Visit note: rental firm, crop-spraying fleet

They hire out sprayers by the day to growers with small, wet or steep fields. They want a folding six-rotor crop-spraying drone carrying 10 L (10 kg) of liquid, and would take 300 a year. Hirers land hard, catch arms on fences and throw the machine in a truck. It should be a middle-priced product: cheap to repair, not the cheapest to buy.

What they need:
- Folded by hand without tools, it stands between wheel arches 1.1 m apart and under a bed cover 600 mm high.
- Ready to fly, it starts from a trailer platform 2.4 m wide, rotors included.
- One person lifts it empty: 13 kg at most without batteries and liquid.
- It uses their existing packs, two at a time: 6 cells, 22.2 V, 16 Ah, 190 x 76 x 65 mm, 2 kg each. The system runs at 44.4 V and should hover fully loaded on 2.9 kW.
- At least 8 minutes in the air at full load on one charge.
- Each rotor can pull 120 N in short bursts, to recover from gusts.
- At least 2 L/min through their stock nozzles (flat fan 110-015, M10 x 1 thread), over a swath of at least 3 m from 2 m above the crop. The spray line must stand 4.5 bar.
- A full tank with both packs aboard stays put through a landing of 8 g.
- A mechanic with hand tools changes a broken arm within half an hour.
- It lives in pesticide mist, fertiliser, dust and sun, and is hosed down every evening.

How it folds, what it is made of and who makes it are open.

# The design

**What it has to lift**

The liquid is 10 kg and the packs are 4 kg. I allow 11 kg for the rest, so take-off is 25 kg and each rotor hovers at 25 x 9.81 / 6 = 41 N. The burst of 120 N sizes everything from blade to body.

The platform sets the rotor size. With the shafts on a radius of 702 mm, neighbours are also 702 mm apart. A blade tip 338 mm from its shaft gives a 676 mm disc, 26 mm between discs, and 2,080 mm over everything.

I buy the motors: 180 rpm/V outrunners driving the hub directly. Hover takes about 1.1 N m at 3,300 rpm against a rating of 1.5. The burst takes 3.3 N m at 5,700 rpm against a peak of 4. A gearbox would add wear and gain nothing.

**Folding six arms between two wheel arches**

The first idea is to swing the arms sideways. With hinges 360.5 mm from the centre, neighbouring hinges are also 360.5 mm apart, but the folding part is 341.5 + 37.5 = 379 mm long. Every motor would land on the next hinge.

So the arms fold down, like an umbrella. The pin lies 425.5 mm above the floor, which leaves the hanging motor 46 mm clear. The shaft then sits only 84 mm up, so a rigid propeller turned upright would strike the floor, and turned level it would foul its neighbours. The blades therefore pivot 33 mm from the shaft and lie back along the arm.

Folding down also suits the load. The pin is under the tube, so thrust closes the joint's faces. At 120 N the moment is 120 x 0.3415 = 41 N m. Over about 42.5 mm from pin to upper contact that is 0.96 kN, or 17 MPa in a 6 mm pin in double shear. The sprung latch on top only holds up the outer arm, so a thumb can open it. In a landing of 8 g that arm, about 1 kg at 0.3 m, pulls on the hook with 1 x 78 x 0.3 / 0.048 = 0.5 kN, or 20 MPa in the latch's 4 mm pin in double shear. The latch needs 0.2 mm of play between the faces to drop in, and the rotor rises 0.2 x 341.5 / 42.5 = 1.6 mm when thrust takes it up. I accept that. A heel under the pin stops the hanging arm, and a rubber buffer meets it first.

**Arms and body**

The arms are 30 x 1 mm drawn 6061-T6 tube. The worst section is where the inner tube leaves its clamp: 120 x 562 / 639 = 105 MPa, against a yield of about 275. Carbon tube of the same size would save about 0.3 kg, but it splits under a blow. For hirers I prefer tube that bends visibly and is sawn from stock.

Each inner tube lies in a clamp between two 2 mm plates of 7075, 40 mm apart. The two plates take the arm's moment as a push and a pull in their own planes, which thin sheet does well. Access plate and tray carry little and are routed from phenolic laminate.

The fold halves are milled, since 1,800 a year of each doesn't ask for a casting tool. Tubes are bonded 38 mm deep, with rivets that hold them in line while the epoxy cures. The motor pod needs a thin bowl, a tube socket and screw bosses in one piece, so it is die-cast. Blades are moulded in glass-filled nylon round a brass bush. At 5,700 rpm a blade of some 65 g pulls outward with about 2.4 kN, and the bush spreads that round the eye.

**Ten litres on the landing gear**

I could hang the tank from the body, but then a hard landing travels up the legs and down again. Instead it sits on two cross tubes between the legs. Its sump drops between them with 2 mm each side, and four slotted brackets tie it to the legs. The packs lie in a well in its top, 162 mm wide for two packs of 76, under a strap.

Tank and packs are about 15 kg, so 8 g is 1.18 kN. The packs lie toward the tail, which puts about 70% of that on the cross tube at the tail side. Alone, this tube sees 410 N at either edge of the tank's flat bottom, 144 mm inside the end bolt. With a 1 mm wall that would be 410 x 144 / 166 = 356 MPa, where 6061-T6 yields at about 275. The brackets could take a share, but their slots pass it on only by the grip of the screws, and I don't rely on that. So this tube has a 2 mm wall, which brings it down to 410 x 144 / 275 = 215 MPa for some 50 g more. The legs, 18 x 1 tube splayed 23 degrees, see 490 N each on average from the whole aircraft, and the tail pair about a fifth more: 590 x 48 / 215 = 132 MPa at the cross tube. The skids rest on foam sleeves whose middles lie 96 mm beyond the legs, so they see more. In the legs' tube that would be 590 x 96 / 215 = 263 MPa at the tail, and 280 at 26.6 kg, which is just past the yield. So their wall is 1.5 mm, which brings it down to 590 x 96 / 296 = 191 MPa, or 204 at 26.6 kg, for some 60 g more.

The tank is rotomoulded HDPE, which resists the chemicals and needs only a modest tool at 300 a year. Its threaded necks are spin-welded in. The tees and sockets of the gear are moulded in glass-filled nylon, so that a bent tube is changed by undoing bolts.

**Spray line**

A 110-015 nozzle passes about 0.56 L/min at 2.7 bar, so 2 L/min needs four. A separate boom would be one more thing to fold and break. The nozzles hang on lances under four pods, and each lance has a soft TPU root that yields when it strikes something. A bought 12 V diaphragm pump sits on a shelf bolted to the far cross tube, with a flow meter ahead of it. The hose is 8 mm nearly to the arms' outer ends and 6 mm from there into the lances.

**Power and wiring**

The packs are in series through two 150 A plugs and a heavy-copper board. Hover draws 2,900 / 44.4 = 65 A. Six motors at full thrust draw 330 A, which the flight controller allows for 2 s before it holds them to 150 A. There is no main fuse, because a blown one would drop the aircraft; each motor controller limits its own current. That leaves a crushed arm wire unguarded, which is a miss: each arm needs a fuse at the board. The tray covers the board's middle, 13 mm above it, so the fuses' size and place must be worked out, and a way to reach a blown one when an arm is changed. A landing on five rotors must be tested.

Each arm's wires run inside its tubes in waves that straighten as it folds. A rubber seal in the tube's root keeps that pull off the plug.

**Building and mending**

The bottom plate comes first, with clamps, board and lower shell. The gear follows, then the tank from the tail, the arms, the electronics, the top plate and the canopy. Hoses and propellers go on last.

To change an arm, the mechanic lifts canopy and access plate, pulls one plug, and parts the hose if there is one. Holes in the top plate let a key reach the four clamp screws and let the fifth come out. The plate stays on.

**Check against the note**

- Folded size: met with the blades laid back along the arms, about 925 x 835 mm as the arms hang and 522 mm high, against 1,100 between the arches and 600 under the cover.
- Platform: met, 2,080 mm of 2,400.
- Empty mass: not shown yet. The 11 kg budget is overrun: adding up the pieces gives about 12.0 kg, and the wires and hoses add about 0.6. That makes 12.6 kg of the 13 allowed, with 0.4 kg left for the larger pump and the arm fuses, so these must be chosen to fit and the whole weighed. Take-off is then 26.6 kg, not 25. Where the law draws a line at 25 kg, the operator must fill less, which falls short of 10 L, so I ask the firm whether that line binds its hirers.
- Packs and 44.4 V: met for voltage, 2 x 22.2, and for size: side by side they take 190 x 152 mm of a well of 218 x 162, and 65 of about 100 mm under the body. The note doesn't name the packs' plugs, so mine must still be matched to them.
- Hover on 2.9 kW: not met on paper. It holds for 25 kg; at 26.6 kg I expect about 3.2 kW, a miss. Wider rotors would need longer arms and new blade moulds, so I ask the firm: will 3.2 kW do?
- Time in the air: 80% of 16 Ah at 65 A is 11.8 minutes, and nearly 11 at the higher mass, against 8. Met on paper.
- 120 N per rotor: the motor's torque allows it for 2 s; thrust to be tested. The packs must then give 330 A, about 21C, and the note doesn't say what they can bear, so the firm must tell me.
- Tank: about 12 L inside by the hull's sections, so 10 L should fit with air above; to be tested.
- Flow: not met. The nozzles pass 2.2 L/min at 2.7 bar, but the pump gives 4 L/min with an open outlet and stalls at 4.5 bar. If its flow falls evenly between the two, it settles at about 2.0 L/min and 2.2 bar, with nothing in reserve for losses in the hoses. So it must be a 6 L/min pump with the same stall, which by that rule gives about 2.3 L/min. The smaller one already sits about 3 mm under the tank, so the larger one's size and a new place for it on the shelf must be worked out.
- Swath: to be tested. The nozzles stand 351 and 702 mm to each side, so the middle gap is twice the outer ones and the overlap must even it out.
- 4.5 bar: the pump stalls there; the line is to be proof-tested.
- Landing at 8 g: to be tested, and the weakest point of the design. The cross tube at the tail side comes nearest to its yield of about 275 MPa, with 215 if the brackets' screws slip. The skids come next: at the tail they see 191 MPa, or 204 at 26.6 kg.
- Arm change: to be timed.
- Sun: the shells are ASA, which stands it, but the milky tank needs a UV-stabilised HDPE, still to be specified.
- Hosing, dust and chemicals: to be tested. Foam tape seals the shell's seam, rubber rings seal the arms, and the motor controllers are potted. The windows for the legs under the body would leave gaps of 1.5 mm or more, so a rubber collar on each leg socket fills them. The motors themselves are open to air and water, so they have coated windings and sealed bearings.
- Price: not costed; the pieces, and a spare arm, must be priced at 300 aircraft a year before release.

Two things are too risky to leave to the hirer's handbook. Nothing on the aircraft ties the folded blades to the arms. When the arms hang, the blades stand above their shaft, so a jolt can turn the rotor over and bring them to the floor. A blade cracked that way can fly off later, so a hook-and-loop strap for each arm comes in the box. It goes round the tube and both blades, about halfway along them. They fold in the plane they turn in, so it must come off before flight; it is red, with a long tail that shows if it is forgotten. A lost strap brings the risk back, so the box holds two spares. And there is no stop button: the radio disarms the motors, and pulling either pack plug isolates the aircraft. Nobody should reach for a plug past turning rotors, so on the ground the flight controller also stops them when the radio has been silent for a second. In the air it lands first.

Not yet in the model that follows:

- holding up release: the larger pump, the arm fuses, the blade straps and the tank's UV-stabilised grade
- waiting for the firm's answer: hover power, the packs' plugs and current rating, and the 25 kg line

design.py (build123d, millimetres) builds the pieces and their assembly, and ends with product, the parts list, where each made piece names the folder of its shop programs. Its other words: bodies: what moves as one, the first standing still; joins: how the copies of a body hold; joints: a tree, each at 0 in the pose drawn; stops: copies that meet at the end of a range; springs: their two ends; cables: drawn only; order: each copy with the way it comes from, and how far; show: about six seconds of the product at work; bends: pressed aside as the other moves; carries: the load of its use; yearly: how many are made in a year; spec: the ratings, loads, sizes and flows of such a product; drives: what moves each axis; tools: tool points with their payload; balances: it walks, flies, swims or balances. Part 1 of 4:

FILE: design.py
"""Six-rotor folding crop sprayer, 10 L. The tail is toward -y; the arms are open and the blades folded."""
import functools
from math import cos, radians, sin, tan

from build123d import *


# ---- Layout
ARM_Z = 450
ROTOR_R = 702
AZIMUTHS = (0, 60, 120, 180, 240, 300)
SPIN = (-1, 1, -1, 1, -1, 1)  # 1 is anticlockwise from above
HUB_POSE = (0, -6, 7, 0, 9, -2)
TUBE_D, TUBE_WALL, TUBE_BORE = 30, 1, 30.1  # 30 mm arm tube
M3_CLEAR, M4_CLEAR, M3_CLOSE, M4_CLOSE, M3_LOOSE = 3.4, 4.5, 3.2, 4.2, 3.6
M3_WASHER_T = 0.5
LEAD_IN, PIN_LEAD_IN, DRILL_POINT = 0.5, 0.4, 0.3

# ---- Shells
SHELL_ARM_FLAT, SHELL_SIDE_FLAT, SHELL_CORNER = 150, 152, 12
SHELL_WALL, SHELL_DRAFT, SHELL_EDGE, SEAM_GAP = 2, 3, 4.5, 1.3
SEAM_FOAM = 2
DECK_H, SKIRT_H, ARM_HOLE = 28, 27, 42
GROMMET_L, GROMMET_BORE, GROMMET_D = 5, TUBE_D - 0.6, ARM_HOLE + 1.2
GROMMET_R = SHELL_ARM_FLAT - GROMMET_L
FACET_LOW, FACET_R = 14, 141
RAMP = ((60, 44, 44, 70), (143, 28.5, 24, 36))  # x, top, half width at the top and at the foot
DOME_FOOT = ((0, -144), (42, -131), (79, -92), (97, -30), (97, 30), (80, 92), (45, 128), (0, 140))
DOME_CREASE = ((0, -134), (36, -119), (76, -76), (93, -20), (91, 35), (73, 90), (41, 121), (0, 131))
DOME_CREASE_Z, DOME_H = 52, 61
DOME_CROWN = ((57, 0.92), (DOME_H, 0.78))  # height, share of the crease's outline
DOME_PEAK_Y = 50
DIMPLE_D, DIMPLE_FLARE = 10, 3
PANEL_THREAD, PANEL_PITCH, PANEL_HOLE, STUD_L = 8, 0.75, 8.2, 9
SEAL_T, SEAL_SET = 1, 0.8  # free and squeezed
SKIRT_FLOOR = ARM_Z - SKIRT_H
PUCK_D, PUCK_H = 50, 10
PUCKS = ((-48, 60), (48, 60))
LAMP_Z, LAMP_BEZEL = 441, 11
WHIP_AZIMUTH, WHIP_Z, WHIP_OUT, WHIP_L = -30, 440, 22, 62

# ---- Body plates and arm roots
PLATE_T, PLATE_ARM_FLAT, PLATE_SIDE_FLAT, PLATE_CORNER = 2, 143, 140, 5
BODY_H = 40
FLOOR_Z, ROOF_Z = ARM_Z - BODY_H / 2, ARM_Z + BODY_H / 2
BAY_D, ACCESS_D = 160, 190
CLAMP_R, CLAMP_L, CLAMP_SHELL, CLAMP_GAP = 90, 50, 3.5, 1
CLAMP_IN, CLAMP_OUT, CLAMP_WEB, CLAMP_BLOCK, CLAMP_LEDGE, CLAMP_KEEL = 23, 30.5, 2, 10, 7, 8
CAP_HALF, CAP_SHELL, CAP_FLANGE, CAP_CROWN = 22.6, 5, 11, 19.5  # its four screws are tightened to 1 N m
PLATE_SCREWS = [(x, y) for x in (6, 44) for y in (-27, 27)]
CLAMP_SCREWS = [(x, y) for x in (13, 37) for y in (-19.7, 19.7)]
KEY_HOLE, RETAINER_HOLE = 5, 6.5
POST_D = 6
LIMIT_POST = (CLAMP_R - POST_D / 2, 13)
LEAD_HOLES, LEAD_SLOT_W = ((-12, -88), (12, -88)), 10
LOOM_HOLE, LOOM_HOLE_D, LOOM_LEADS = (66, -36), 14, ((2, 4), (-3, 2))  # x in the hole and diameter of the pump's lead and the flow meter's
ACCESS_SLOT_Y, ACCESS_SLOT = 58, (104, 12)

# ---- Fold; x from the butt faces, z from the arm's axis
FOLD_R, FOLD_L, FOLD_D, FOLD_FLATS, FOLD_WAY = 367, 48, 36, 35, 26
FOLD_SEAT, FOLD_RIVET_X, FOLD_FILLET, FOLD_RANGE = 10, 42, 3.5, 90
RIB_X, RIB_W, RIB_D = -32, 5, 40
RIVET_HOLE, RIVET_HEAD_D, RIVET_HEAD_H, RIVET_BULB_D, RIVET_L = 3.3, 6.5, 1, 4.6, 6.5  # ISO 15983 blind rivet 3.2, as set
LINER_BORE, LINER_L, LINER_FLANGE_D, LINER_FLANGE = 24, 9.8, 27.2, 1
HINGE_X, HINGE_Z, HINGE_D, HINGE_PLAY = -6.5, -24.5, 6, 0.05
KNUCKLE_W, KNUCKLE_L, HEEL_Z = 13, 21, -38
BUFFER_Z, BUFFER_D, BUFFER_SINK, BUFFER_PROUD, BUFFER_GRIP = -34.5, 5, 4.5, 1, 0.2  # it meets the falling arm 5 degrees before the heel does
BUFFER_TIP_D, BUFFER_CONE = 2.8, 3.5  # the cone leaves the rubber room to bulge in its pocket, so that the arm reaches the heel
EAR_R, EAR_T, SIDE_PLAY = 6, 6, 0.2
FORK_W = KNUCKLE_W + 2 * (SIDE_PLAY + EAR_T)
PIN_HEAD_D, PIN_HEAD_H, PIN_GROOVE_D, PIN_GROOVE_W, PIN_TAIL = 9, 1.5, 4, 0.75, 1.5  # groove for a DIN 6799 clip
LATCH_X, LATCH_Z, LATCH_PIN_D, LATCH_PRESS, LATCH_RANGE = -4.5, 24.5, 4, 0.02, 16
DOWEL_L = 20
LATCH_W, LATCH_RISE, LATCH_T, LATCH_TAIL, LATCH_NOSE, CHEEK_R = 22, 5, 4, 16.5, 27.5, 4.5
HOOK_X, HOOK_DROP, HOOK_T, HOOK_PLAY = 19, 3.5, 7, 0.03
BUTT_PLAY = 0.2  # the arm's weight lays the tooth against the hook; the play that lets the hook drop in is between the butt faces, and thrust closes it
LUG_W, LUG_BACK, TOOTH_Z, TOOTH_FOOT = 8, 7, 25, 19.5
LUG_TOP, EAR_TOP, EAR_BOTTOM = LATCH_Z + LATCH_RISE, HINGE_Z + EAR_R, HINGE_Z - EAR_R
TOOTH_X = LATCH_X + HOOK_X - HOOK_PLAY
SPRING_X, SPRING_D, SPRING_WIRE, SPRING_FREE, SPRING_COILS = -16, 5.5, 0.7, 15, 6
SPRING_PAD_Z, SPRING_FLOOR, SPRING_POCKET, SPRING_SINK = 21.5, 18.5, 6, 1
SPRING_L = LUG_TOP + SPRING_SINK - SPRING_FLOOR

# ---- Pod and motor; x from the rotor's axis, z from the arm's axis
POD_D, POD_TOP, POD_BOTTOM, POD_EDGE, POD_WALL, POD_DRAFT = 75, 7, -18, 9, 2.5, 2
POD_MOUTH, POD_SEAT, POD_SOCKET_D, POD_RING_D, POD_RING_W = -89, -47, 35, 38, 5
POD_RINGS, POD_SCREWS_X, POD_PAD_Y, POD_PAD_D = (-86, -68, -50), (-77.5, -68.5), 19.5, 6
NUT_BAR_L, NUT_BAR_W, NUT_BAR_Y, GLUE_GAP = 35, 8, 9.5, 0.05
NECK_D, NECK_WAY, NECK_WAY_TOP = 31, 26, 3.5
POD_LAMP_X, POD_LAMP_Z, POD_LAMP_BOSS_D, POD_LENS_D, POD_LENS_H = -35, -19, 14, 13, 6
POD_LAMP_STUD, POD_LAMP_LEAD_Y, POD_LAMP_LEAD_Z = 4.5, 2.2, -11.4
MOTOR_PCD, MOTOR_BOSS_D, MOTOR_SINK_D, MOTOR_SEAT_T = 60, 12, 8, 4
MOTOR_FEET = [(MOTOR_PCD / 2 * cos(radians(a)), MOTOR_PCD / 2 * sin(radians(a))) for a in range(45, 360, 90)]
LANCE_PITCH, LANCE_PAD_H = 28.4, 2.5  # standard nozzle mount, two M3
MOTOR_TOP, MOTOR_BASE_T, MOTOR_THREAD_L, BELL_WALL = 39, 4, 6.5, 1.8
STATOR_D, STATOR_BORE, STACK_Z, STACK_H, SLOTS, POLES, AIR_GAP = 66, 25, 16, 15, 24, 28, 0.5
SHAFT_D, BEARING_D, BEARING_W, BEARING_TOP, INNER_RING_D = 10, 19, 5, 33, 12.9  # 6800 bearings
BEARING_Z = (POD_TOP, BEARING_TOP - BEARING_W)
END_WASHER_T, COIL_END, PRESS = 1, 2, 0.02
INLETS, INLET_W, INLET_H, INLET_R, VANES, VANE_R, VENT_W, VENT_H = 8, 12, 2.5, 26, 12, 20, 13, 2.5  # the fan in the bell and its openings
PHASE_D, PHASE_R, PHASE_LOOP = 3, 22, 14.5
MR60 = dict(w=17, h=7, socket=7, plug=7, pitch=5)  # three-pole motor plug
PHASE_LOOPS = [PHASE_LOOP + i * MR60["pitch"] for i in (-1, 0, 1)]
PHASES = [((PHASE_R ** 2 - y ** 2) ** 0.5, y) for y in PHASE_LOOPS]
ESC_W, ESC_CORNER, ESC_H, ESC_WIRE_Z = 40, 14, 10, -8

# ---- Propeller
PIVOT_R, ROOT_D, ROOT_T, ROOT_WEB, PIVOT_D, PIVOT_HOLE = 33, 28, 10.8, 4.5, 5, 5.3
BUSH_D, BUSH_L, ROOT_BUSH_D, ROOT_BUSH_BORE = 8, 12, 18, 8.1
WASHER_D, WASHER_BORE, WASHER_T = 16, 8.4, 0.5  # nylon thrust washer
BOW_T, BOW_R, BOW_PRESS = 0.3, 54, 0.2  # the bowed washer that gives the blade its friction: 1.7 high when free, 40 N in the 0.7 gap
HUB_W, HUB_BOSS_D, HUB_BASE, HUB_PLATE_T, HUB_PCD, HUB_FILLET = 22, 34, 5, 3, 24, 4
HUB_WINDOW_D, HUB_WINDOW_Z = 4, 9
HUB_H = HUB_BASE + BUSH_L
HUB_SCREWS = [(HUB_PCD / 2 * cos(radians(a)), HUB_PCD / 2 * sin(radians(a))) for a in range(45, 360, 90)]
HUB_WINDOWS = [y for x, y in HUB_SCREWS if x > 0]
BLADE_STOP, BLADE_POSE = 94.5, 93
HUB_BLOCK_Y = PIVOT_R - (ROOT_D / 2 + HUB_W / 2 * sin(radians(BLADE_STOP - 90))) / cos(radians(BLADE_STOP - 90))
BLADE = (  # span, chord ahead of the axis, chord behind it, pitch angle, thickness, edge land, rise
    (16, ROOT_D / 2, ROOT_D / 2, 0, ROOT_WEB, ROOT_WEB, 0),
    (30, 13, 15, 7, 5, 3.6, 0.5),
    (44, 14, 20, 16, 4.8, 1.8, 1.5),
    (60, 16, 29, 19, 4.3, 1.1, 2.5),
    (80, 17, 33, 18, 4.2, 1, 3),
    (105, 17, 32, 15, 4, 1, 4),
    (135, 16, 29.5, 12.5, 3.7, 1, 5),
    (170, 14.5, 26, 10.5, 3.3, 1, 6),
    (205, 12.5, 22.5, 9, 3, 1, 7),
    (240, 10.5, 19, 7.5, 2.6, 1, 8),
    (270, 8, 16, 7, 2.2, 1, 9),
    (292, 5, 13.5, 6.5, 1.9, 1, 9.5),
    (305, 0, 11, 6, 1.5, 1, 10))
AEROFOIL = ((0.04, 0.5), (0.15, 0.88), (0.32, 1), (0.55, 0.82), (0.8, 0.42))  # share of the chord, share of the thickness
CAMBER = 0.75  # the share of the thickness that lies above the chord

# ---- Landing gear
GEAR_D, GEAR_WALL, GEAR_BORE, BRACE_D = 18, 1, 18.2, 16  # 18 and 16 mm gear tube
SKID_WALL, NEAR_BRACE_WALL = 1.5, 2  # these bend most in a hard landing
SKID_X, SKID_L, FOAM_D, FOAM_L, FOAM_GRIP, PLUG_HEAD = 275, 458, 28, 150, 1.4, 3
SKID_Z = FOAM_D / 2
LEG_Y, LEG_L, SPLAY, BRACE_Z = 58, 430, 23, 127
TEE_D, TEE_L, TEE_H, TEE_SEAT, TEE_BOLT = 24, 36, 38, 11, 26
BRACE_TEE_LOW, BRACE_TEE_HIGH, BRANCH_D, BRANCH_L, BRACE_SEAT, BRACE_BOLT, END_BEVEL = 16, 34, 21, 37, 15, 26, 1
GEAR_GRIP, GEAR_PAD_D = 24.4, 7.5  # over the flat pads under the washers of each cross bolt
LEG_SLEEVE, BRACE_SLEEVE, SLEEVE_PLAY = (6, M4_CLOSE, 19), (5, M3_CLOSE, 16), 0.2  # outside, bore, length
SOCKET_L, SOCKET_BOLT, SOCKET_FLANGE, SOCKET_WAY, SOCKET_LOBE = 36, 25, 4, 15, 5
SOCKET_HOLES = ((-15, -10), (7, -16), (7, 16), (-15, 10))
LEG_WINDOW = ((-15, -10), (12, -16), (12, 16), (-15, 10))  # the skirt's opening round a socket, less lobe and gap
LEG_GAP, LEG_COLLAR_H, LEG_COLLAR_GRIP = 2.6, 4.4, 0.2


def along_leg(z):
    """The length of leg from the skid's axis up to the height z."""
    return (z - SKID_Z) / cos(radians(SPLAY))


def leg_x(z):
    return SKID_X - (z - SKID_Z) * tan(radians(SPLAY))


LEG_TOP_Z = FLOOR_Z - PLATE_T
SOCKET_SEAT = along_leg(LEG_TOP_Z) - TEE_SEAT - LEG_L
BRACE_L = 2 * (leg_x(BRACE_Z) - BRACE_SEAT)
LEGS = ((1, -1), (1, 1), (-1, -1), (-1, 1))
SOCKET_BOLTS = [(sx * (leg_x(LEG_TOP_Z) + x), sy * (LEG_Y + y)) for sx, sy in LEGS for x, y in SOCKET_HOLES]
OUTER_POSTS = SOCKET_BOLTS[2::4]
SOCKET_NUTS = [p for p in SOCKET_BOLTS if p not in OUTER_POSTS]

# ---- Tank, in the product's frame
TANK_WALL, TANK_EDGE, GROOVE_EDGE, TANK_ROOT = 2.5, 8, 4, 1.5
TANK_X, TANK_TOP, TANK_KEEL, TANK_TAIL, TANK_NOSE, TANK_CREASE = 113, 349, BRACE_Z + BRACE_D / 2, -178, 160, 241
KEEL_HALF, BILGE_Z = 61, 270
HULL_SIDE = ((TANK_TAIL, TANK_CREASE), (-95, TANK_KEEL), (75, TANK_KEEL), (TANK_NOSE, TANK_CREASE), (TANK_NOSE, TANK_TOP), (-95, TANK_TOP), (TANK_TAIL, 338))
WING_X, WING_W = 240, 70
WING_FRONT = ((96, 246), (109, 246), (WING_X + 1, 325), (WING_X + 1, 343), (96, 328))
WELL_W, WELL_END, WELL_Z, WELL_CORNER, WELL_ROOT = 162, 40, 321, 14, 5
CHANNEL_Y, CHANNEL_L, CHANNEL_R, CHANNEL_DEPTH, GUTTER_DEPTH = -116, 124, 6, 2, 3
DRAIN_R, DRAIN_Z, DRAIN_OUT, DRAIN_LEAN = 8, 281, 2, 1
FILLER_X, FILLER_D, FILLER_PITCH, FILLER_Z, FILLER_BORE = WING_X - WING_W / 2, 50, 3, 360, 33
FILLER_Y = TANK_TAIL + WING_W / 2
FILLER_CAP_D, FILLER_CAP_H, FILLER_CAP_T, FILLER_CAP_RELIEF, FILLER_RIBS, VENT_D = 58, 18.5, 2.5, 4, 18, 4
FILLER_MOUTH_D, FILLER_MOUTH_L = 51, 3  # the cap's plain mouth passes over the tank's boss
FILLER_BOSS_Z, FILLER_HOLE, OUTLET_HOLE = 348, 38, 22  # a two-part mould can't form the necks' threads, so they are spin-welded in
STRAINER_L, STRAINER_RIM = 26, 2
GASKET_T, GASKET_SET = 2, 1.6  # free and squeezed
SUMP_W, SUMP_L, SUMP_Z = 84, 96, 129
OUTLET_Y, OUTLET_D, OUTLET_PITCH, OUTLET_Z, OUTLET_BORE = 24, 30, 2, 119, 17
OUTLET_CAP_D, OUTLET_CAP_H, OUTLET_CAP_T, OUTLET_CAP_RELIEF = 38, 18, 7, 3
FILLER_GASKET_D, OUTLET_GASKET_D, GASKET_WELL_D = 45.5, OUTLET_D - 1, 46
PORT_D, PORT_PITCH = 10, 1  # M10 x 1 fittings
INSERT_D, INSERT_L, INSERT_PILOT_D, INSERT_PILOT_L = 7.1, 9, 6.8, 1.5  # M4 heat-set insert, halfway up its knurl
POCKET_D, POCKET_DEPTH, POCKET_EDGE = 7, 10, 1  # the inserts are pressed hot into blind pockets, not moulded in
DECK_NUTS = [(s * x, y, z) for s in (-1, 1) for x, y, z in ((63, -145, WELL_Z), (63, -86, WELL_Z), (63, 70, TANK_TOP), (95, 70, TANK_TOP))]
PAD_AT, PAD_SIZE, PAD_STUD = (-44, -50, WELL_Z), (29, 44, 1.5), 7
BRACKET_T, BRACKET_BEND, BRACKET_W, BRACKET_CORNER, BRACKET_PITCH, BRACKET_SLIDE = 3, 4, 56, 6, 40, 4
BRACKET_WEB_Z, BRACKET_NUT_Z, BRACKET_TOP, BRACKET_BOLT_Z, BRACKET_END = 283, 303, 312, 270, 9
SIDE_NUTS = [(sx * TANK_X, sy * LEG_Y + s * BRACKET_PITCH / 2, BRACKET_NUT_Z) for sx, sy in LEGS for s in (-1, 1)]
STRAP_T, STRAP_W, STRAP_SLOPE, STRAP_BEND, STRAP_SAG, STRAP_BOLT_Z, STRAP_END = 2.5, 25, 45, 4, 3, 306, 9

# ---- Pump and spray line
SHELF_T, SHELF_BEND, SHELF_W, SHELF_Z, SHELF_LIP, SHELF_END, SHELF_BOLT_X = 2.5, 2.5, 150, 113, 134, 186, 56
SADDLE_D, SADDLE_T = 12, 5  # saddle washer for 16 mm tube
PUMP_X, PUMP_Y, PUMP_H, PUMP_FOOT_T = -20, 108, 24, 3
PUMP_FEET = [(x, y) for x in (-27, 27) for y in (30, 68)]
METER_X, METER_Y, METER_FEET = 48, 172, ((-21, 0), (21, 0))
PUMP_Z = SHELF_Z + PUMP_H
PUMP_L, PUMP_BARB, METER_BARB, METER_TOP, OUTLET_DROP = 86, 34, 23, 8, 12
HOSE_D, BRANCH_HOSE_D = 8, 6
SUCTION_X, SUCTION_Y = 102, 228
BARB_KNEE, BARB_L, BARB_WAY = 6, 12, Vector(sin(radians(70)), 0, cos(radians(70)))
FITTING_D, FITTING_L, COLLET_L = 14, 21, 3
LINE_TEE_X, TIE_W, TIE_T, TIE_PITCH = -150, 3.6, 1, 30
LINE_TEE = (LINE_TEE_X, -LEG_Y, BRACE_Z + BRACE_D / 2 + FITTING_D / 2)
ELBOW = (-108, PUMP_Y, LINE_TEE[2])
SPLITTER = (152, 24, 405)
LANCE_ARMS = (0, 1, 2, 3)
CLIP_R, CLIP_W, CLIP_HOSE_Z = (423, 530, 530, 530), 12, -23
REDUCER_AT, REDUCER_SLOPE, REDUCER_L = (650, 0, -43), 27, 30
LANCE_TOP = POD_BOTTOM - LANCE_PAD_H
ROOT_FLANGE, ROOT_FLANGE_W, ROOT_L, ROOT_TOP_D, ROOT_END_D, ROOT_GRIP, ROOT_BORE, ROOT_WAY = 4, 12, 51, 18.5, 17, 24, 12.4, 11.5
COLLAR_D, COLLAR_L, COLLAR_HEAD_D, COLLAR_HEAD_T = 4.5, 3.4, 7.5, 0.6
LANCE_D, LANCE_L, LANCE_BORE, LANCE_BORE_L, LANCE_THREAD_L, LANCE_PORT, LANCE_PORT_D = 13, 84, 4.5, 52, 10, 45, 5
LANCE_FLAT, LANCE_FLAT_W, LANCE_PORT_L = 5.5, 8, 7.5  # the seat of the fitting's gasket
LANCE_GROOVES, LANCE_GROOVE_W, LANCE_GROOVE_D = (7, 13, 19), 3, 12  # from the top
TAP_RUN_OUT, PORT_RUN_OUT, PORT_CORE = 2, 1.3, 4.2
LANCE_END = LANCE_TOP - ROOT_L + ROOT_GRIP - LANCE_L
NOZZLE_L, NOZZLE_VALVE_Z, NOZZLE_CAP_D, NOZZLE_CAP_H = 34, 15, 22, 22

# ---- Electrics
BOARD_T, BOARD_FLAT, BOARD_TAB_W, BOARD_TAB_END, BOARD_CORNER, BOARD_POST, TRAY_POST = 2, 52, 36, -132, 3, 6, 13
BOARD_FLARE = ((32, -40), (26, -82), (BOARD_TAB_W / 2, -90))
BOARD_Z = FLOOR_Z + BOARD_POST
BOARD_TOP = BOARD_Z + BOARD_T
BOARD_HOLES = [(x, y) for x in (-31, 31) for y in (-18, 18)]
BOARD_TAB_HOLES = [(x, -112) for x in (-12.5, 12.5)]
HALL_Y, HALL_PITCH, HALL_POST_D, HALL_L, HALL_PIN_PITCH, HALL_SIZE = -102, 10, 4.3, 21.4, 1.91, (10, 10, 7)  # CB-PFF package; its 4 x 1.5 posts are drawn round, over their corners
SENSOR_HEADER_Y, SENSOR_HEADER_SIZE = -128, (8, 4.5, 8)
LEAD_D, LEAD_PAD_HOLE, LEAD_PITCH = 6, 4.5, 12  # 8 AWG
LEAD_PADS = [(x, y + s * LEAD_PITCH / 2) for x, y in LEAD_HOLES for s in (1, -1)]
LEAD_POLES = (1, -1, -1, 1)  # plus and minus of pack A, minus and plus of pack B; plus lies on the flat side of both plugs
XT90 = dict(w=21, h=10, socket=18, plug=16, pitch=11, pin=4, pin_x=4)
XT30 = dict(w=10, h=5, socket=12, plug=9, pitch=5, pin=1.6, pin_x=3)
JST = dict(w=7, h=4, socket=8, plug=5, pitch=8.5)  # signal plug of four poles; pitch is from socket to socket
POLE_PITCH = 1.25
JST6, JST8 = ({**JST, "w": JST["w"] + more * POLE_PITCH} for more in (2, 4))
ARM_SOCKET_R, AUX_SOCKET_R, AUX_AZIMUTHS, SIGNAL_AZIMUTH = 41, 47, (90, 150), 30
SIGNAL_PIN_X, SIGNAL_PITCH, SIGNAL_PIN = 8.5, 2.5, 0.8
HEADER_R, HEADER_L, HEADER_WAYS, HEADER_PITCH = 52, 11, (4, 2), 2
WIRE_D, WIRE_Y, WIRE_Z, SIGNAL_D, SIGNAL_Z = 4.5, XT90["pitch"] / 2, BOARD_TOP + XT90["h"] / 2 - ARM_Z, 2, -10.5  # 12 AWG
SLACK_R, SLACK_WAVES, SLACK_STEP, SLACK_TOP = (135, 425), 3, 30, 11
HARNESS_SEAL_R, HARNESS_SEAL_L, HARNESS_SEAL_GRIP = 92, 8, 2
BRAID_D, BRAID_L, BRAID_Z = 11, 70, -6
HARNESS = ((WIRE_D, (WIRE_Y, WIRE_Z), (2.4, BRAID_Z + 1)), (WIRE_D, (-WIRE_Y, WIRE_Z), (-2.4, BRAID_Z + 1)), (SIGNAL_D, (0, SIGNAL_Z), (0, BRAID_Z - 2)))  # diameter, place in the tubes and in the braid
TRAY_L, TRAY_W, TRAY_CORNER = 118, 78, 18
TRAY_Z = BOARD_TOP + TRAY_POST
TRAY_TOP = TRAY_Z + PLATE_T
CONTROLLER_SIZE, MODULE_SIZE, MODULE_X, PORT_Z = (46, 72, 16), (20, 36, 12), 47, 7
CONTROLLER_PORTS = {"power": (-2, -1), "lamp": (-1, -1), "current": (0, -1), "meter": (1, -1), "radio": (2, -1),  # place in the row, end of the case
                    "left puck": (-2, 1), "pump": (-0.9, 1), "right puck": (0.3, 1), "throttle": (1.8, 1)}
WIDE_PORTS = {"left puck": JST6, "right puck": JST6, "throttle": JST8}
COAX_PLUG_D, COAX_PLUG_L, COAX_PLUG_SINK, COAX_Y = 3.5, 8, 3, -8
PUCK_PLUG_SIZE, PUCK_PLUG_X, PUCK_PLUG_Y, PUCK_LOOP_Y, PUCK_LOOP_Z = (8, 18, 6), 44, 35, -50, 493
PUMP_DRIVER_SIZE, PUMP_DRIVER_Y, DRIVER_PITCH, DRIVER_LUG_T = (47, 34, 24), 18, 57, 2
DRIVER_SUPPLY_X = 6
DRIVER_Z = ROOF_Z + 2 * PLATE_T
LOOM_PLUG_D, LOOM_PLUG_L, LOOM_PLUG_Z = 11, 16, 380
PACK_PLUGS = (((6, -122, 339), 38), ((45, -122, 347), 42))  # centre, lean
PACK_PLUG_L = 26
PACK_PLUG = dict(w=21, h=12, pitch=10, pin=6)  # 150 A class with 6 mm bullet contacts


# ======== Shared outlines
def on_arms(points):
    """Points given in one arm's frame, repeated for all six."""
    return [(x * cos(radians(a)) - y * sin(radians(a)), x * sin(radians(a)) + y * cos(radians(a))) for a in AZIMUTHS for x, y in points]


def mirrored(half):
    return [*half, *((-u, v) for u, v in reversed(half) if u)]


def polygon_on(plane, points, inset=0):
    with BuildSketch(plane) as sketch:
        Polygon(*points, align=None)
        if inset:
            offset(amount=-inset, kind=Kind.INTERSECTION)
    return sketch.sketch


def twelve_sides(arm_flat, side_flat, corner):
    half = (side_flat - arm_flat * cos(radians(30))) / sin(radians(30))
    with BuildSketch() as sketch:
        Polygon(*on_arms([(arm_flat, -half), (arm_flat, half)]), align=None)
        fillet(sketch.vertices(), corner)
    return sketch.sketch


def facing(point, way):
    """The place of a screw, nut or fitting whose z points that way."""
    return Plane(origin=point, z_dir=way).location


def rod(start, end, d, end_d=None):
    """A cylinder, or with end_d a cone, between two points."""
    run = Vector(end) - Vector(start)
    plane = Plane(origin=start, z_dir=run)
    return Solid.make_cone(d / 2, end_d / 2, run.length, plane) if end_d else Solid.make_cylinder(d / 2, run.length, plane)


def turned(points):
    """The solid of a half section (radius, z) about z."""
    with BuildPart() as part:
        revolve(polygon_on(Plane.XZ, points), Axis.Z)
    return part.part


def ring(outside, bore, height):
    with BuildPart() as part:
        with BuildSketch():
            Circle(outside / 2)
            Circle(bore / 2, mode=Mode.SUBTRACT)
        extrude(amount=height)
    return part.part


def bore_x(mouth, floor, d):
    """A bore along x with its lead-in."""
    way = 1 if floor > mouth else -1
    return rod((mouth, 0, 0), (floor, 0, 0), d) + rod((mouth, 0, 0), (mouth + way * LEAD_IN, 0, 0), d + 2 * LEAD_IN, d)


CLAMP_PLATE_HOLES = on_arms([(CLAMP_R + x, y) for x, y in PLATE_SCREWS])
CLAMP_KEY_HOLES = on_arms([(CLAMP_R + x, y) for x, y in CLAMP_SCREWS])
CLAMP_MIDDLES = on_arms([(CLAMP_R + CLAMP_L / 2, 0)])
LIMIT_POSTS = on_arms([LIMIT_POST])
BOARD_POSTS = [*BOARD_HOLES, *BOARD_TAB_HOLES]


def lead_slots():
    with BuildSketch() as sketch:
        with Locations(*LEAD_HOLES):
            SlotCenterToCenter(LEAD_PITCH, LEAD_SLOT_W, rotation=90)
    return sketch.sketch


def make_bottom_plate():
    with BuildPart() as plate:
        extrude(twelve_sides(PLATE_ARM_FLAT, PLATE_SIDE_FLAT, PLATE_CORNER), PLATE_T)
        with Locations(*CLAMP_PLATE_HOLES, *CLAMP_MIDDLES, *LIMIT_POSTS, *SOCKET_BOLTS, *BOARD_POSTS):
            Hole(M3_CLEAR / 2)
        with Locations(LOOM_HOLE):
            Hole(LOOM_HOLE_D / 2)
        extrude(lead_slots(), PLATE_T, mode=Mode.SUBTRACT)
    return plate.part


def make_top_plate():
    with BuildPart() as plate:
        extrude(twelve_sides(PLATE_ARM_FLAT, PLATE_SIDE_FLAT, PLATE_CORNER), PLATE_T)
        Hole(BAY_D / 2)
        with Locations(*CLAMP_PLATE_HOLES, *LIMIT_POSTS, *OUTER_POSTS):
            Hole(M3_CLEAR / 2)
        with Locations(*CLAMP_KEY_HOLES):
            Hole(KEY_HOLE / 2)
        with Locations(*CLAMP_MIDDLES):
            Hole(RETAINER_HOLE / 2)
    return plate.part


def make_access_plate():
    with BuildPart() as plate:
        with BuildSketch():
            Circle(ACCESS_D / 2)
            with Locations((0, ACCESS_SLOT_Y)):
                SlotOverall(*ACCESS_SLOT, mode=Mode.SUBTRACT)
        extrude(amount=PLATE_T)
        with Locations(LOOM_HOLE):
            Hole(LOOM_HOLE_D / 2)
        with Locations(*LIMIT_POSTS):
            Hole(M3_CLEAR / 2)
    return plate.part


def make_tray():
    with BuildPart() as plate:
        with BuildSketch():
            RectangleRounded(TRAY_L, TRAY_W, TRAY_CORNER)
        extrude(amount=PLATE_T)
        with Locations(*BOARD_HOLES):
            Hole(M3_CLEAR / 2)
    return plate.part


def clamp_section():
    half = BODY_H / 2
    with BuildSketch() as section:
        Circle(TUBE_D / 2 + CLAMP_SHELL)
        with Locations((0, -CLAMP_GAP)):
            Rectangle(2 * CLAMP_IN, half, align=(Align.CENTER, Align.MIN), mode=Mode.SUBTRACT)
            Rectangle(2 * CLAMP_IN, CLAMP_LEDGE, align=(Align.CENTER, Align.MAX))
        with Locations((0, -half)):
            Rectangle(CLAMP_KEEL, half / 2, align=(Align.CENTER, Align.MIN))
        Circle(TUBE_D / 2, mode=Mode.SUBTRACT)
        with GridLocations(2 * CLAMP_IN + CLAMP_WEB, 0, 2, 1):
            Rectangle(CLAMP_WEB, BODY_H)
        with GridLocations(CLAMP_IN + CLAMP_OUT, BODY_H - CLAMP_BLOCK, 2, 2):
            Rectangle(CLAMP_OUT - CLAMP_IN, CLAMP_BLOCK)
        fillet(section.vertices(), LEAD_IN)
    return section.sketch


def make_root_clamp():
    half = BODY_H / 2
    with BuildPart() as clamp:
        extrude(Plane.YZ * clamp_section(), CLAMP_L, dir=(1, 0, 0))
        with Locations(*PLATE_SCREWS):
            Hole(3 / 2)
        with Locations(*[(x, y, -CLAMP_GAP) for x, y in CLAMP_SCREWS]):
            Hole(3 / 2, CLAMP_LEDGE)
        with Locations((CLAMP_L / 2, 0, 0)):
            Hole(3 / 2, half)
    return clamp.part


def cap_section():
    with BuildSketch() as section:
        Circle(TUBE_D / 2 + CAP_SHELL)
        with Locations((0, CLAMP_GAP)):
            Rectangle(2 * CAP_HALF, CAP_CROWN - CLAMP_GAP, align=(Align.CENTER, Align.MIN), mode=Mode.INTERSECT)
            Rectangle(2 * CAP_HALF, CAP_FLANGE, align=(Align.CENTER, Align.MIN))
        Circle(TUBE_D / 2, mode=Mode.SUBTRACT)
        fillet(section.vertices(), LEAD_IN)
    return section.sketch


def make_clamp_cap():
    with BuildPart() as cap:
        extrude(Plane.YZ * cap_section(), CLAMP_L, dir=(1, 0, 0))
        with Locations(*CLAMP_SCREWS):
            Hole(M3_CLEAR / 2)
        with Locations((CLAMP_L / 2, 0)):
            Hole(3 / 2)
    return cap.part


def shell_band(height, inset):
    """The twelve-sided wall of canopy and skirt, standing on the seam."""
    with BuildPart() as band:
        extrude(twelve_sides(SHELL_ARM_FLAT - inset, SHELL_SIDE_FLAT - inset, SHELL_CORNER - inset), height - inset, taper=SHELL_DRAFT)
        fillet(band.faces().sort_by(Axis.Z)[-1].edges(), SHELL_EDGE - inset)
    return band.part


def dimple(floor, top, inset):
    """A screw recess, as a cone that opens upward."""
    d = DIMPLE_D + inset
    return rod((0, 0, floor - inset), (0, 0, top + 1), d, d + 2 * DIMPLE_FLARE * (top + 1 - floor + inset) / (top - floor))


def dome_outline(half, z, inset, share=1):
    points = [(x * share, DOME_PEAK_Y + (y - DOME_PEAK_Y) * share) for x, y in mirrored(half)]
    points = [Vector(p) - Vector(p).normalized() * inset + Vector(0, 0, z) for p in points]
    return Face(Wire([Edge.make_spline(points, periodic=True, parameters=list(range(len(points) + 1)))]))


@functools.cache
def canopy_body(inset=0):
    """The canopy as a solid: its outside, or with inset its inside."""
    with BuildPart() as body:
        add(shell_band(DECK_H, inset))
        facet = [(SHELL_SIDE_FLAT + 2, FACET_LOW - 3), (FACET_R - 2, DECK_H + 3), (SHELL_SIDE_FLAT + 20, DECK_H + 20)]
        for azimuth in (30, 150, 210, 330):
            extrude(polygon_on(Plane.XZ.rotated((0, 0, azimuth)), facet, -inset), SHELL_SIDE_FLAT / 2, both=True, mode=Mode.SUBTRACT)
        for side in (-1, 1):
            loft([polygon_on(Plane.YZ.offset(side * x), mirrored([(foot - inset / 3, DECK_H - 6 - inset), (half - inset / 3, top - inset)])) for x, top, half, foot in RAMP], ruled=True)
        crease = dome_outline(DOME_CREASE, DOME_CREASE_Z - inset / 2, inset)
        loft([dome_outline(DOME_FOOT, DECK_H - SHELL_WALL - inset / 4, inset), crease], ruled=True)
        loft([crease, *(dome_outline(DOME_CREASE, z - inset, inset / 2, share) for z, share in DOME_CROWN)])
        with Locations(*OUTER_POSTS):
            add(dimple(BODY_H / 2 + PLATE_T + SHELL_WALL, DECK_H, inset), mode=Mode.SUBTRACT)
    return body.part


def arm_holes():
    return [Rot(0, 0, a) * rod((PLATE_ARM_FLAT - 3, 0, 0), (SHELL_ARM_FLAT + 5, 0, 0), ARM_HOLE) for a in AZIMUTHS]


def make_canopy():
    with BuildPart() as canopy:
        add(canopy_body())
        add(canopy_body(SHELL_WALL), mode=Mode.SUBTRACT)
        add(arm_holes(), mode=Mode.SUBTRACT)
        add([rod((x, y, 0), (x, y, DOME_H), M3_CLEAR) for x, y in OUTER_POSTS], mode=Mode.SUBTRACT)
        add([rod((x, y, 0), (x, y, DOME_H), PANEL_HOLE) for x, y in PUCKS], mode=Mode.SUBTRACT)
    return canopy.part


@functools.cache
def skirt_body(inset=0):
    """The skirt as a solid, hanging from the seam."""
    with BuildPart() as body:
        add(shell_band(SKIRT_H, inset))
        with Locations(*CLAMP_MIDDLES):
            add(dimple(BODY_H / 2 + PLATE_T + SHELL_WALL, SKIRT_H, inset), mode=Mode.SUBTRACT)
        mirror(about=Plane.XY, mode=Mode.REPLACE)
    return body.part


def socket_outline(grow=0):
    with BuildSketch() as sketch:
        Polygon(*SOCKET_HOLES, align=None)
        offset(amount=SOCKET_LOBE + grow)
        Ellipse(TEE_D / 2 + 3 + grow, TEE_D / 2 + grow)
    return sketch.sketch


def skirt_windows():
    """The openings in the skirt's floor: four for the legs, two for the pack leads, one for the pump's loom."""
    with BuildSketch() as sketch:
        for sx, sy in LEGS:
            with BuildSketch(mode=Mode.PRIVATE) as window:
                Polygon(*[(sx * (leg_x(LEG_TOP_Z) + x + (5 if x > 0 else 0)), sy * LEG_Y + y) for x, y in SOCKET_HOLES[::sx]], align=None)
                offset(amount=SOCKET_LOBE + LEG_GAP)
            add(window.sketch)
        add(lead_slots())
        with Locations(LOOM_HOLE):
            Circle(LOOM_HOLE_D / 2)
    return sketch.sketch


def on_skirt(azimuth, z):
    """A place on one of the skirt's side faces, z pointing out of it; the height is from the seam."""
    out = (cos(radians(SHELL_DRAFT)), 0, -sin(radians(SHELL_DRAFT)))
    return Rot(0, 0, azimuth) * Plane((SHELL_SIDE_FLAT + z * tan(radians(SHELL_DRAFT)), 0, z), x_dir=(0, 1, 0), z_dir=out).location


SKIRT_PORTS = (on_skirt(-90, LAMP_Z - ARM_Z), on_skirt(WHIP_AZIMUTH, WHIP_Z - ARM_Z))


def make_skirt():
    with BuildPart() as skirt:
        add(skirt_body())
        add(skirt_body(SHELL_WALL), mode=Mode.SUBTRACT)
        split(bisect_by=Plane.XY.offset(-SEAM_GAP), keep=Keep.BOTTOM)
        add(arm_holes(), mode=Mode.SUBTRACT)
        extrude(skirt_windows(), SKIRT_H, dir=(0, 0, -1), mode=Mode.SUBTRACT)
        with Locations(*CLAMP_MIDDLES):
            Hole(M3_CLEAR / 2, SKIRT_H)
        add([place * rod((0, 0, -5), (0, 0, 1), PANEL_HOLE) for place in SKIRT_PORTS], mode=Mode.SUBTRACT)
    return skirt.part


def make_seam_seal():
    """One length of foam tape on the skirt's rim, from one arm to the next."""
    with BuildPart() as seal:
        with BuildSketch():
            add(twelve_sides(SHELL_ARM_FLAT, SHELL_SIDE_FLAT, SHELL_CORNER))
            add(twelve_sides(SHELL_ARM_FLAT - SHELL_WALL, SHELL_SIDE_FLAT - SHELL_WALL, SHELL_CORNER - SHELL_WALL), mode=Mode.SUBTRACT)
            Polygon((0, 0), (FOLD_R, 0), tuple(Vector(FOLD_R, 0).rotate(Axis.Z, AZIMUTHS[1]))[:2], align=None, mode=Mode.INTERSECT)
        extrude(amount=SEAM_FOAM)
        add(arm_holes()[:2], mode=Mode.SUBTRACT)
    return seal.part


def make_arm_grommet():
    return ring(GROMMET_D, GROMMET_BORE, GROMMET_L)


INNER_TUBE_L = FOLD_R - FOLD_SEAT - CLAMP_R
OUTER_TUBE_R = FOLD_R + FOLD_SEAT
OUTER_TUBE_L = ROTOR_R + POD_SEAT - OUTER_TUBE_R
X, Y, Z = (1, 0, 0), (0, 1, 0), (0, 0, 1)


def sleeve_holes(x, way, sleeve):
    """A bolt's hole through a tube, opened up in one wall for the sleeve that keeps the bolt from crushing it."""
    return [(x, way, sleeve[1], True), (x, way, sleeve[0] + SLEEVE_PLAY, False)]


def sleeve_seat(d, sleeve):
    """How far past a tube's axis its sleeve meets the far wall."""
    return ((d / 2 - GEAR_WALL) ** 2 - (sleeve[0] / 2) ** 2) ** 0.5


# Holes in tubes: distance along it, direction, diameter, through both walls
INNER_TUBE_HOLES = [(CLAMP_L / 2, Z, M3_CLOSE, False), (FOLD_R - FOLD_RIVET_X - CLAMP_R, Y, RIVET_HOLE, True)]
OUTER_TUBE_HOLES = [(FOLD_RIVET_X - FOLD_SEAT, Y, RIVET_HOLE, True), *((ROTOR_R + x - OUTER_TUBE_R, Y, M3_CLEAR, True) for x in POD_SCREWS_X)]
LEG_CROSS_BOLTS = (TEE_BOLT, along_leg(BRACE_Z), along_leg(LEG_TOP_Z) - SOCKET_BOLT)
FAR_LEG_HOLES = [*((s - TEE_SEAT, way, M3_CLOSE, True) for s, way in zip(LEG_CROSS_BOLTS, (Y, Y, Z))), *sleeve_holes(along_leg(BRACKET_BOLT_Z) - TEE_SEAT, (0, 0, -1), LEG_SLEEVE)]
NEAR_LEG_HOLES = [*FAR_LEG_HOLES, *sleeve_holes(along_leg(STRAP_BOLT_Z) - TEE_SEAT, (0, 0, -1), LEG_SLEEVE)]
SKID_HOLES = [(SKID_L / 2 + s * LEG_Y, Y, M3_CLOSE, True) for s in (-1, 1)]
BRACE_END_HOLES = [(x, Y, M3_CLOSE, True) for x in (BRACE_BOLT - BRACE_SEAT, BRACE_L - BRACE_BOLT + BRACE_SEAT)]
NEAR_BRACE_HOLES = BRACE_END_HOLES
FAR_BRACE_HOLES = [*BRACE_END_HOLES, *(hole for s in (-1, 1) for hole in sleeve_holes(BRACE_L / 2 + s * SHELF_BOLT_X, (0, -1, 0), BRACE_SLEEVE))]


def drilled_tube(d, wall, length, holes):
    with BuildPart() as tube:
        with BuildSketch(Plane.YZ):
            Circle(d / 2)
            Circle(d / 2 - wall, mode=Mode.SUBTRACT)
        extrude(amount=length)
        for x, way, hole_d, through in holes:
            with Locations(facing(Vector(x, 0, 0) + Vector(way) * d / 2, way)):
                Hole(hole_d / 2, d if through else d / 2)
    return tube.part


def make_inner_tube():
    return drilled_tube(TUBE_D, TUBE_WALL, INNER_TUBE_L, INNER_TUBE_HOLES)


def make_outer_tube():
    return drilled_tube(TUBE_D, TUBE_WALL, OUTER_TUBE_L, OUTER_TUBE_HOLES)


def fold_section(top=0, bottom=0, bottom_w=0, d=FOLD_D):
    """The fold seen along the arm: a sleeve with two flats, and the lugs above and below it."""
    with BuildSketch(Plane.YZ) as section:
        Circle(d / 2)
        Rectangle(FOLD_FLATS, d, mode=Mode.INTERSECT)
        if top:
            Rectangle(LUG_W, top, align=(Align.CENTER, Align.MIN))
            Rectangle(bottom_w, -bottom, align=(Align.CENTER, Align.MAX))
            fillet([v for v in section.vertices() if abs(Vector(v).length - FOLD_D / 2) < 0.01 and abs(v.X) < FOLD_FLATS / 2 - 1], FOLD_FILLET)
    return section.sketch


def fold_bores(way, butt=0):
    return [bore_x(way * FOLD_L, way * FOLD_SEAT, TUBE_BORE), bore_x(butt, way * FOLD_SEAT, FOLD_WAY),
            rod((way * FOLD_RIVET_X, -FOLD_D, 0), (way * FOLD_RIVET_X, FOLD_D, 0), RIVET_HOLE)]


def inner_fold_side():
    """The lugs seen along the pin: the latch's two stops and its spring pad above, the knuckle with its heel below."""
    back = LATCH_X - LUG_BACK
    latch_stop = LATCH_Z + (LATCH_RISE - LUG_BACK * sin(radians(LATCH_RANGE))) / cos(radians(LATCH_RANGE))
    with BuildSketch(Plane.XZ) as side:
        Polygon((0, HEEL_Z), (0, LUG_TOP), (LATCH_X + 1.5, LUG_TOP), (LATCH_X, LUG_TOP - 0.2), (back, latch_stop), (back, SPRING_PAD_Z), (-KNUCKLE_L, SPRING_PAD_Z),
                (-KNUCKLE_L, -FOLD_D / 2 - 2), (2 * HINGE_X, HEEL_Z), align=None)
        fillet(side.vertices().group_by(Axis.Y)[0].sort_by(Axis.X)[0], 2 * EAR_R)
    return side.sketch


INNER_FOLD_PINS = ((HINGE_X, HINGE_Z, KNUCKLE_W, HINGE_D), (LATCH_X, LATCH_Z, LUG_W, LATCH_PIN_D - LATCH_PRESS))  # x, z, width of the lug, bore


def make_inner_fold():
    with BuildPart() as half:
        extrude(fold_section(LUG_TOP, HEEL_Z, KNUCKLE_W), KNUCKLE_L, dir=(-1, 0, 0))
        extrude(inner_fold_side(), FOLD_D, both=True, mode=Mode.INTERSECT)
        extrude(fold_section(), FOLD_L, dir=(-1, 0, 0))
        extrude(fold_section(d=RIB_D).moved(Pos(RIB_X, 0, 0)), RIB_W / 2, both=True)
        add(fold_bores(-1), mode=Mode.SUBTRACT)
        for x, z, width, d in INNER_FOLD_PINS:
            with Locations(facing((x, width / 2, z), Y)):
                CounterSinkHole(d / 2, d / 2 + PIN_LEAD_IN, width + 1, 90)
        with Locations(facing((0, 0, BUFFER_Z), X)):
            Hole(BUFFER_D / 2, BUFFER_SINK)
        with Locations((SPRING_X, 0, SPRING_PAD_Z)):
            Hole(SPRING_POCKET / 2, SPRING_PAD_Z - SPRING_FLOOR)
    return half.part


def outer_fold_side():
    """The lugs seen along the pin: the tooth with its ramp above, the ears below."""
    with BuildSketch(Plane.XZ) as side:
        Polygon((HINGE_X, EAR_BOTTOM), (0, EAR_BOTTOM), (TOOTH_X, EAR_TOP - 1), (TOOTH_X, TOOTH_Z), (TOOTH_X - 2, TOOTH_Z), (BUTT_PLAY, TOOTH_FOOT), (BUTT_PLAY, EAR_TOP),
                (HINGE_X, EAR_TOP), align=None)
        with Locations((HINGE_X, HINGE_Z)):
            Circle(EAR_R)
    return side.sketch


def make_outer_fold():
    with BuildPart() as half:
        extrude(fold_section(TOOTH_Z, EAR_BOTTOM, FORK_W).moved(Pos(TOOTH_X, 0, 0)), TOOTH_X - HINGE_X + EAR_R, dir=(-1, 0, 0))
        extrude(outer_fold_side(), FOLD_D, both=True, mode=Mode.INTERSECT)
        with Locations((0, 0, -FOLD_D / 2)):
            Box(2 * FOLD_L, KNUCKLE_W + 2 * SIDE_PLAY, FOLD_D, align=(Align.CENTER, Align.CENTER, Align.MAX), mode=Mode.SUBTRACT)
        extrude(fold_section().moved(Pos(FOLD_L, 0, 0)), FOLD_L - BUTT_PLAY, dir=(-1, 0, 0))
        add(fold_bores(1, BUTT_PLAY), mode=Mode.SUBTRACT)
        with Locations(facing((HINGE_X, FORK_W / 2, HINGE_Z), Y)):
            CounterSinkHole(HINGE_D / 2, HINGE_D / 2 + PIN_LEAD_IN, FORK_W + 1, 90)
    return half.part


PIN_GRIP = FORK_W + SIDE_PLAY
PIN_L = PIN_GRIP + PIN_GROOVE_W + PIN_TAIL


def make_fold_pin():
    r, groove = (HINGE_D - HINGE_PLAY) / 2, PIN_GROOVE_D / 2
    with BuildPart() as pin:
        add(turned([(0, -PIN_L), (r, -PIN_L), (r, PIN_TAIL - PIN_L), (groove, PIN_TAIL - PIN_L), (groove, -PIN_GRIP), (r, -PIN_GRIP), (r, 0),
                    (PIN_HEAD_D / 2, 0), (PIN_HEAD_D / 2, PIN_HEAD_H), (0, PIN_HEAD_H)]))
        chamfer(pin.faces().sort_by(Axis.Z)[0].edges(), LEAD_IN)
    return pin.part


def latch_section(stock=0):
    """The latch seen along its pin: thumb tail, cheek and hook with its ramp. The hook's face is milled from the pin's hole."""
    with BuildSketch() as section:
        with Locations((-LATCH_TAIL, LATCH_RISE)):
            Rectangle(LATCH_TAIL + LATCH_NOSE, LATCH_T, align=(Align.MIN, Align.MIN))
        Circle(CHEEK_R)
        Rectangle(2 * CHEEK_R, LATCH_RISE, align=(Align.CENTER, Align.MIN))
        Polygon((HOOK_X - stock, -HOOK_DROP), (HOOK_X + 2, -HOOK_DROP), (HOOK_X + HOOK_T, 1), (HOOK_X + HOOK_T, LATCH_RISE), (HOOK_X - stock, LATCH_RISE), align=None)
        fillet([v for v in section.vertices() if v.Y > 0.5 or v.X > CHEEK_R + 1], LEAD_IN)
    return section.sketch


def make_latch():
    with BuildPart() as latch:
        extrude(Plane.XZ * latch_section(), LATCH_W / 2, both=True)
        with Locations((0, 0, LATCH_RISE)):
            Box(4 * CHEEK_R, LUG_W + 2 * SIDE_PLAY, 4 * CHEEK_R, align=(Align.CENTER, Align.CENTER, Align.MAX), mode=Mode.SUBTRACT)
        with Locations(facing((0, 0, 0), Y)):
            Hole((LATCH_PIN_D + HINGE_PLAY) / 2)
        with Locations((SPRING_X - LATCH_X, 0, LATCH_RISE)):
            Hole(SPRING_POCKET / 2, SPRING_SINK)
    return latch.part


def make_latch_spring():
    return ring(SPRING_D, SPRING_D - 2 * SPRING_WIRE, SPRING_L)

def pod_bowl(inset, top=POD_TOP):
    """The pod's round body, parted at the arm's axis; with inset, the room in it."""
    lean, r, bottom = tan(radians(POD_DRAFT)), POD_D / 2 - inset, POD_BOTTOM + inset
    wall = [(r + (bottom - POD_TOP) * lean, bottom), (r + (top - POD_TOP) * lean, top)] if inset else [(r + bottom * lean, bottom), (r, 0), (r - top * lean, top)]
    with BuildPart() as bowl:
        add(turned([(0, bottom), *wall, (0, top)]))
        fillet(bowl.faces().sort_by(Axis.Z)[0].edges(), POD_EDGE - inset)
    return bowl.part


def neck_way():
    """The D-shaped cable way from the socket into the pod."""
    sections = []
    for x, less in ((POD_SEAT - 1, 0), (1 - POD_D / 3, 0.5)):
        with BuildSketch(Plane.YZ.offset(x)) as section:
            Circle(NECK_WAY / 2 - less)
            with Locations((0, NECK_WAY_TOP - less)):
                Rectangle(NECK_WAY, NECK_WAY, align=(Align.CENTER, Align.MIN), mode=Mode.SUBTRACT)
        sections.append(section.sketch)
    return Solid.make_loft([s.wire() for s in sections], ruled=True)


def pod_room(top):
    """The room for the speed controller, between the four bosses that carry the motor."""
    with BuildPart() as room:
        add(pod_bowl(POD_WALL, top))
        with BuildSketch(Plane.XY.offset(POD_TOP + 1)):
            with PolarLocations(MOTOR_PCD / 2 + MOTOR_BOSS_D / 2, len(MOTOR_FEET), 45):
                SlotCenterToCenter(MOTOR_BOSS_D, MOTOR_BOSS_D)
        extrude(amount=POD_BOTTOM - POD_TOP, taper=-POD_DRAFT, mode=Mode.SUBTRACT)
    return room.part


def motor_sinks():
    """The wells in the pod's underside that take the heads of the motor screws."""
    seat = POD_TOP - MOTOR_SEAT_T
    return [rod((x, y, POD_BOTTOM), (x, y, seat), MOTOR_SINK_D + 2 * (seat - POD_BOTTOM) * tan(radians(POD_DRAFT)), MOTOR_SINK_D) for x, y in MOTOR_FEET]


def pod_casting(top=POD_TOP):
    """The pod before its bores and holes are cut."""
    socket, ring, flank = POD_SOCKET_D / 2, POD_RING_D / 2, POD_RING_W / 2
    rings = [p for x in POD_RINGS for p in ((x - flank, socket), (x - flank + 1, ring), (x + flank - 1, ring), (x + flank, socket))]
    with BuildPart() as pod:
        add(pod_bowl(0, top))
        with BuildSketch(Plane.YZ.offset(POD_SEAT)):
            Circle(NECK_D / 2)
            with Locations((0, POD_TOP - 1)):
                Rectangle(NECK_D, NECK_D, align=(Align.CENTER, Align.MIN), mode=Mode.SUBTRACT)
        extrude(amount=-POD_SEAT - POD_D / 3)
        revolve(polygon_on(Plane.XY, [(POD_MOUTH, 0), (POD_MOUTH, socket), *rings, (POD_SEAT + POD_WALL - 0.5, socket - 1), (POD_SEAT + POD_WALL + 0.5, 0)]), Axis.X)
        add([rod((x, s * (socket - 1), 0), (x, s * POD_PAD_Y, 0), POD_PAD_D + 2, POD_PAD_D) for x in POD_SCREWS_X for s in (-1, 1)])
        with BuildSketch(Plane.XY.offset(POD_BOTTOM)):
            SlotCenterToCenter(LANCE_PITCH, ROOT_FLANGE_W, rotation=90)
        extrude(amount=-LANCE_PAD_H, taper=5)
        add(rod((POD_LAMP_X, 0, POD_LAMP_Z), (POD_LAMP_X, 0, -POD_EDGE), POD_LAMP_BOSS_D, POD_LAMP_BOSS_D + 1))
        add(pod_room(top), mode=Mode.SUBTRACT)
        add(motor_sinks(), mode=Mode.SUBTRACT)
        add(neck_way(), mode=Mode.SUBTRACT)
    return pod.part


def make_pod():
    with BuildPart() as pod:
        add(pod_casting())
        add(bore_x(POD_MOUTH, POD_SEAT, TUBE_BORE), mode=Mode.SUBTRACT)
        with Locations(*MOTOR_FEET):
            Hole(M4_CLEAR / 2)
        with Locations(*[facing((x, 0, 0), Y) for x in POD_SCREWS_X]):
            Hole(M3_LOOSE / 2)  # the motor is levelled within 1 degree each way before these screws are tightened
        with GridLocations(0, LANCE_PITCH, 1, 2):
            Hole(3 / 2)
        add(rod((POD_LAMP_X, 0, POD_LAMP_Z), (POD_LAMP_X, 0, -POD_EDGE), PANEL_THREAD), mode=Mode.SUBTRACT)
    return pod.part


NUT_BAR_X, NUT_BAR_R = POD_SEAT - NUT_BAR_L / 2, TUBE_D / 2 - TUBE_WALL - GLUE_GAP


def nut_bar_section():
    with BuildSketch() as section:
        Circle(NUT_BAR_R)
        with Locations((NUT_BAR_Y, 0)):
            Rectangle(TUBE_D, NUT_BAR_W, align=(Align.MIN, Align.CENTER), mode=Mode.INTERSECT)
        fillet(section.vertices(), LEAD_IN)
    return section.sketch


def make_nut_bar():
    """It is glued inside the arm tube, flush with its end, which brings the holes in line; the pod's screws clamp socket and tube against it."""
    with BuildPart() as bar:
        extrude(Plane.YZ * nut_bar_section(), NUT_BAR_L / 2, both=True)
        with Locations(*[facing((x - NUT_BAR_X, 0, 0), Y) for x in POD_SCREWS_X]):
            Hole(3 / 2)
    return bar.part


# ======== Propeller
def hub_outline():
    with BuildSketch() as outline:
        SlotCenterToCenter(2 * PIVOT_R, HUB_W, rotation=90)
        Circle(HUB_BOSS_D / 2)
        fillet([v for v in outline.vertices() if abs(Vector(v).length - HUB_BOSS_D / 2) < 0.01 and abs(v.Y) > 1], HUB_FILLET)
    return outline.sketch


def make_hub():
    with BuildPart() as hub:
        extrude(hub_outline(), HUB_H)
        with Locations(*[(0, s * (HUB_BLOCK_Y + HUB_W), HUB_BASE) for s in (-1, 1)]):
            Box(HUB_BOSS_D, 2 * HUB_W, HUB_H, align=(Align.CENTER, Align.CENTER, Align.MIN), mode=Mode.SUBTRACT)
        Hole(SHAFT_D / 2)
        with Locations(*HUB_SCREWS):
            Hole(M3_CLEAR / 2)
        with GridLocations(0, 2 * PIVOT_R, 1, 2):
            Hole(PIVOT_D / 2)
        with Locations(*[facing((0, y, HUB_WINDOW_Z), X) for y in HUB_WINDOWS]):
            Hole(HUB_WINDOW_D / 2)
    return hub.part


def make_hub_plate():
    with BuildPart() as plate:
        extrude(hub_outline(), HUB_PLATE_T)
        Hole(SHAFT_D / 2)
        with Locations(*HUB_SCREWS):
            Hole(M3_CLEAR / 2)
        with GridLocations(0, 2 * PIVOT_R, 1, 2):
            Hole(PIVOT_HOLE / 2)
    return plate.part


def blade_point(hand, row, share, height=0):
    """A point so far along a section's chord and so high above it."""
    span, ahead, behind, pitch, _, _, rise = row
    y = ahead - share * (ahead + behind)
    return Vector(span, hand * y, rise + y * tan(radians(pitch)) + height)


def blade_section(hand, row):
    thickness, land = row[4:6]
    stations = ((0, 0), *AEROFOIL, (1, 0))
    back = [blade_point(hand, row, u, land / 2 + CAMBER * (thickness - land) * t) for u, t in stations]
    face = [blade_point(hand, row, u, -land / 2 - (1 - CAMBER) * (thickness - land) * t) for u, t in stations]
    shares = [u for u, _ in stations]
    return Face(Wire([Edge.make_spline(back, parameters=shares), Edge.make_line(back[-1], face[-1]),
                      Edge.make_spline(face, parameters=shares), Edge.make_line(face[0], back[0])]))


def blade(hand):
    """It lies along x from its pivot, moulded round its root bush. Blades are paired to 0.1 g, and each propeller is balanced on its hub by sanding the heavier tip."""
    with BuildPart() as part:
        Cylinder(ROOT_D / 2, ROOT_T)
        Box(BLADE[0][0], ROOT_D, ROOT_WEB, align=(Align.MIN, Align.CENTER, Align.CENTER))
        loft([blade_section(hand, row) for row in BLADE])
        Hole(ROOT_BUSH_D / 2)
    return part.part


def make_root_bush():
    """Knurled outside; it spreads the blade's pull, 2.4 kN at full thrust, round the eye."""
    with BuildPart() as bush:
        Cylinder(ROOT_BUSH_D / 2, ROOT_T)
        with Locations((0, 0, ROOT_T / 2)):
            CounterSinkHole(ROOT_BUSH_BORE / 2, ROOT_BUSH_BORE / 2 + PIN_LEAD_IN, counter_sink_angle=90)
    return bush.part


def make_ccw_blade():
    return blade(1)


def make_cw_blade():
    return blade(-1)


# ======== Landing gear
def make_near_leg():
    return drilled_tube(GEAR_D, GEAR_WALL, LEG_L, NEAR_LEG_HOLES)
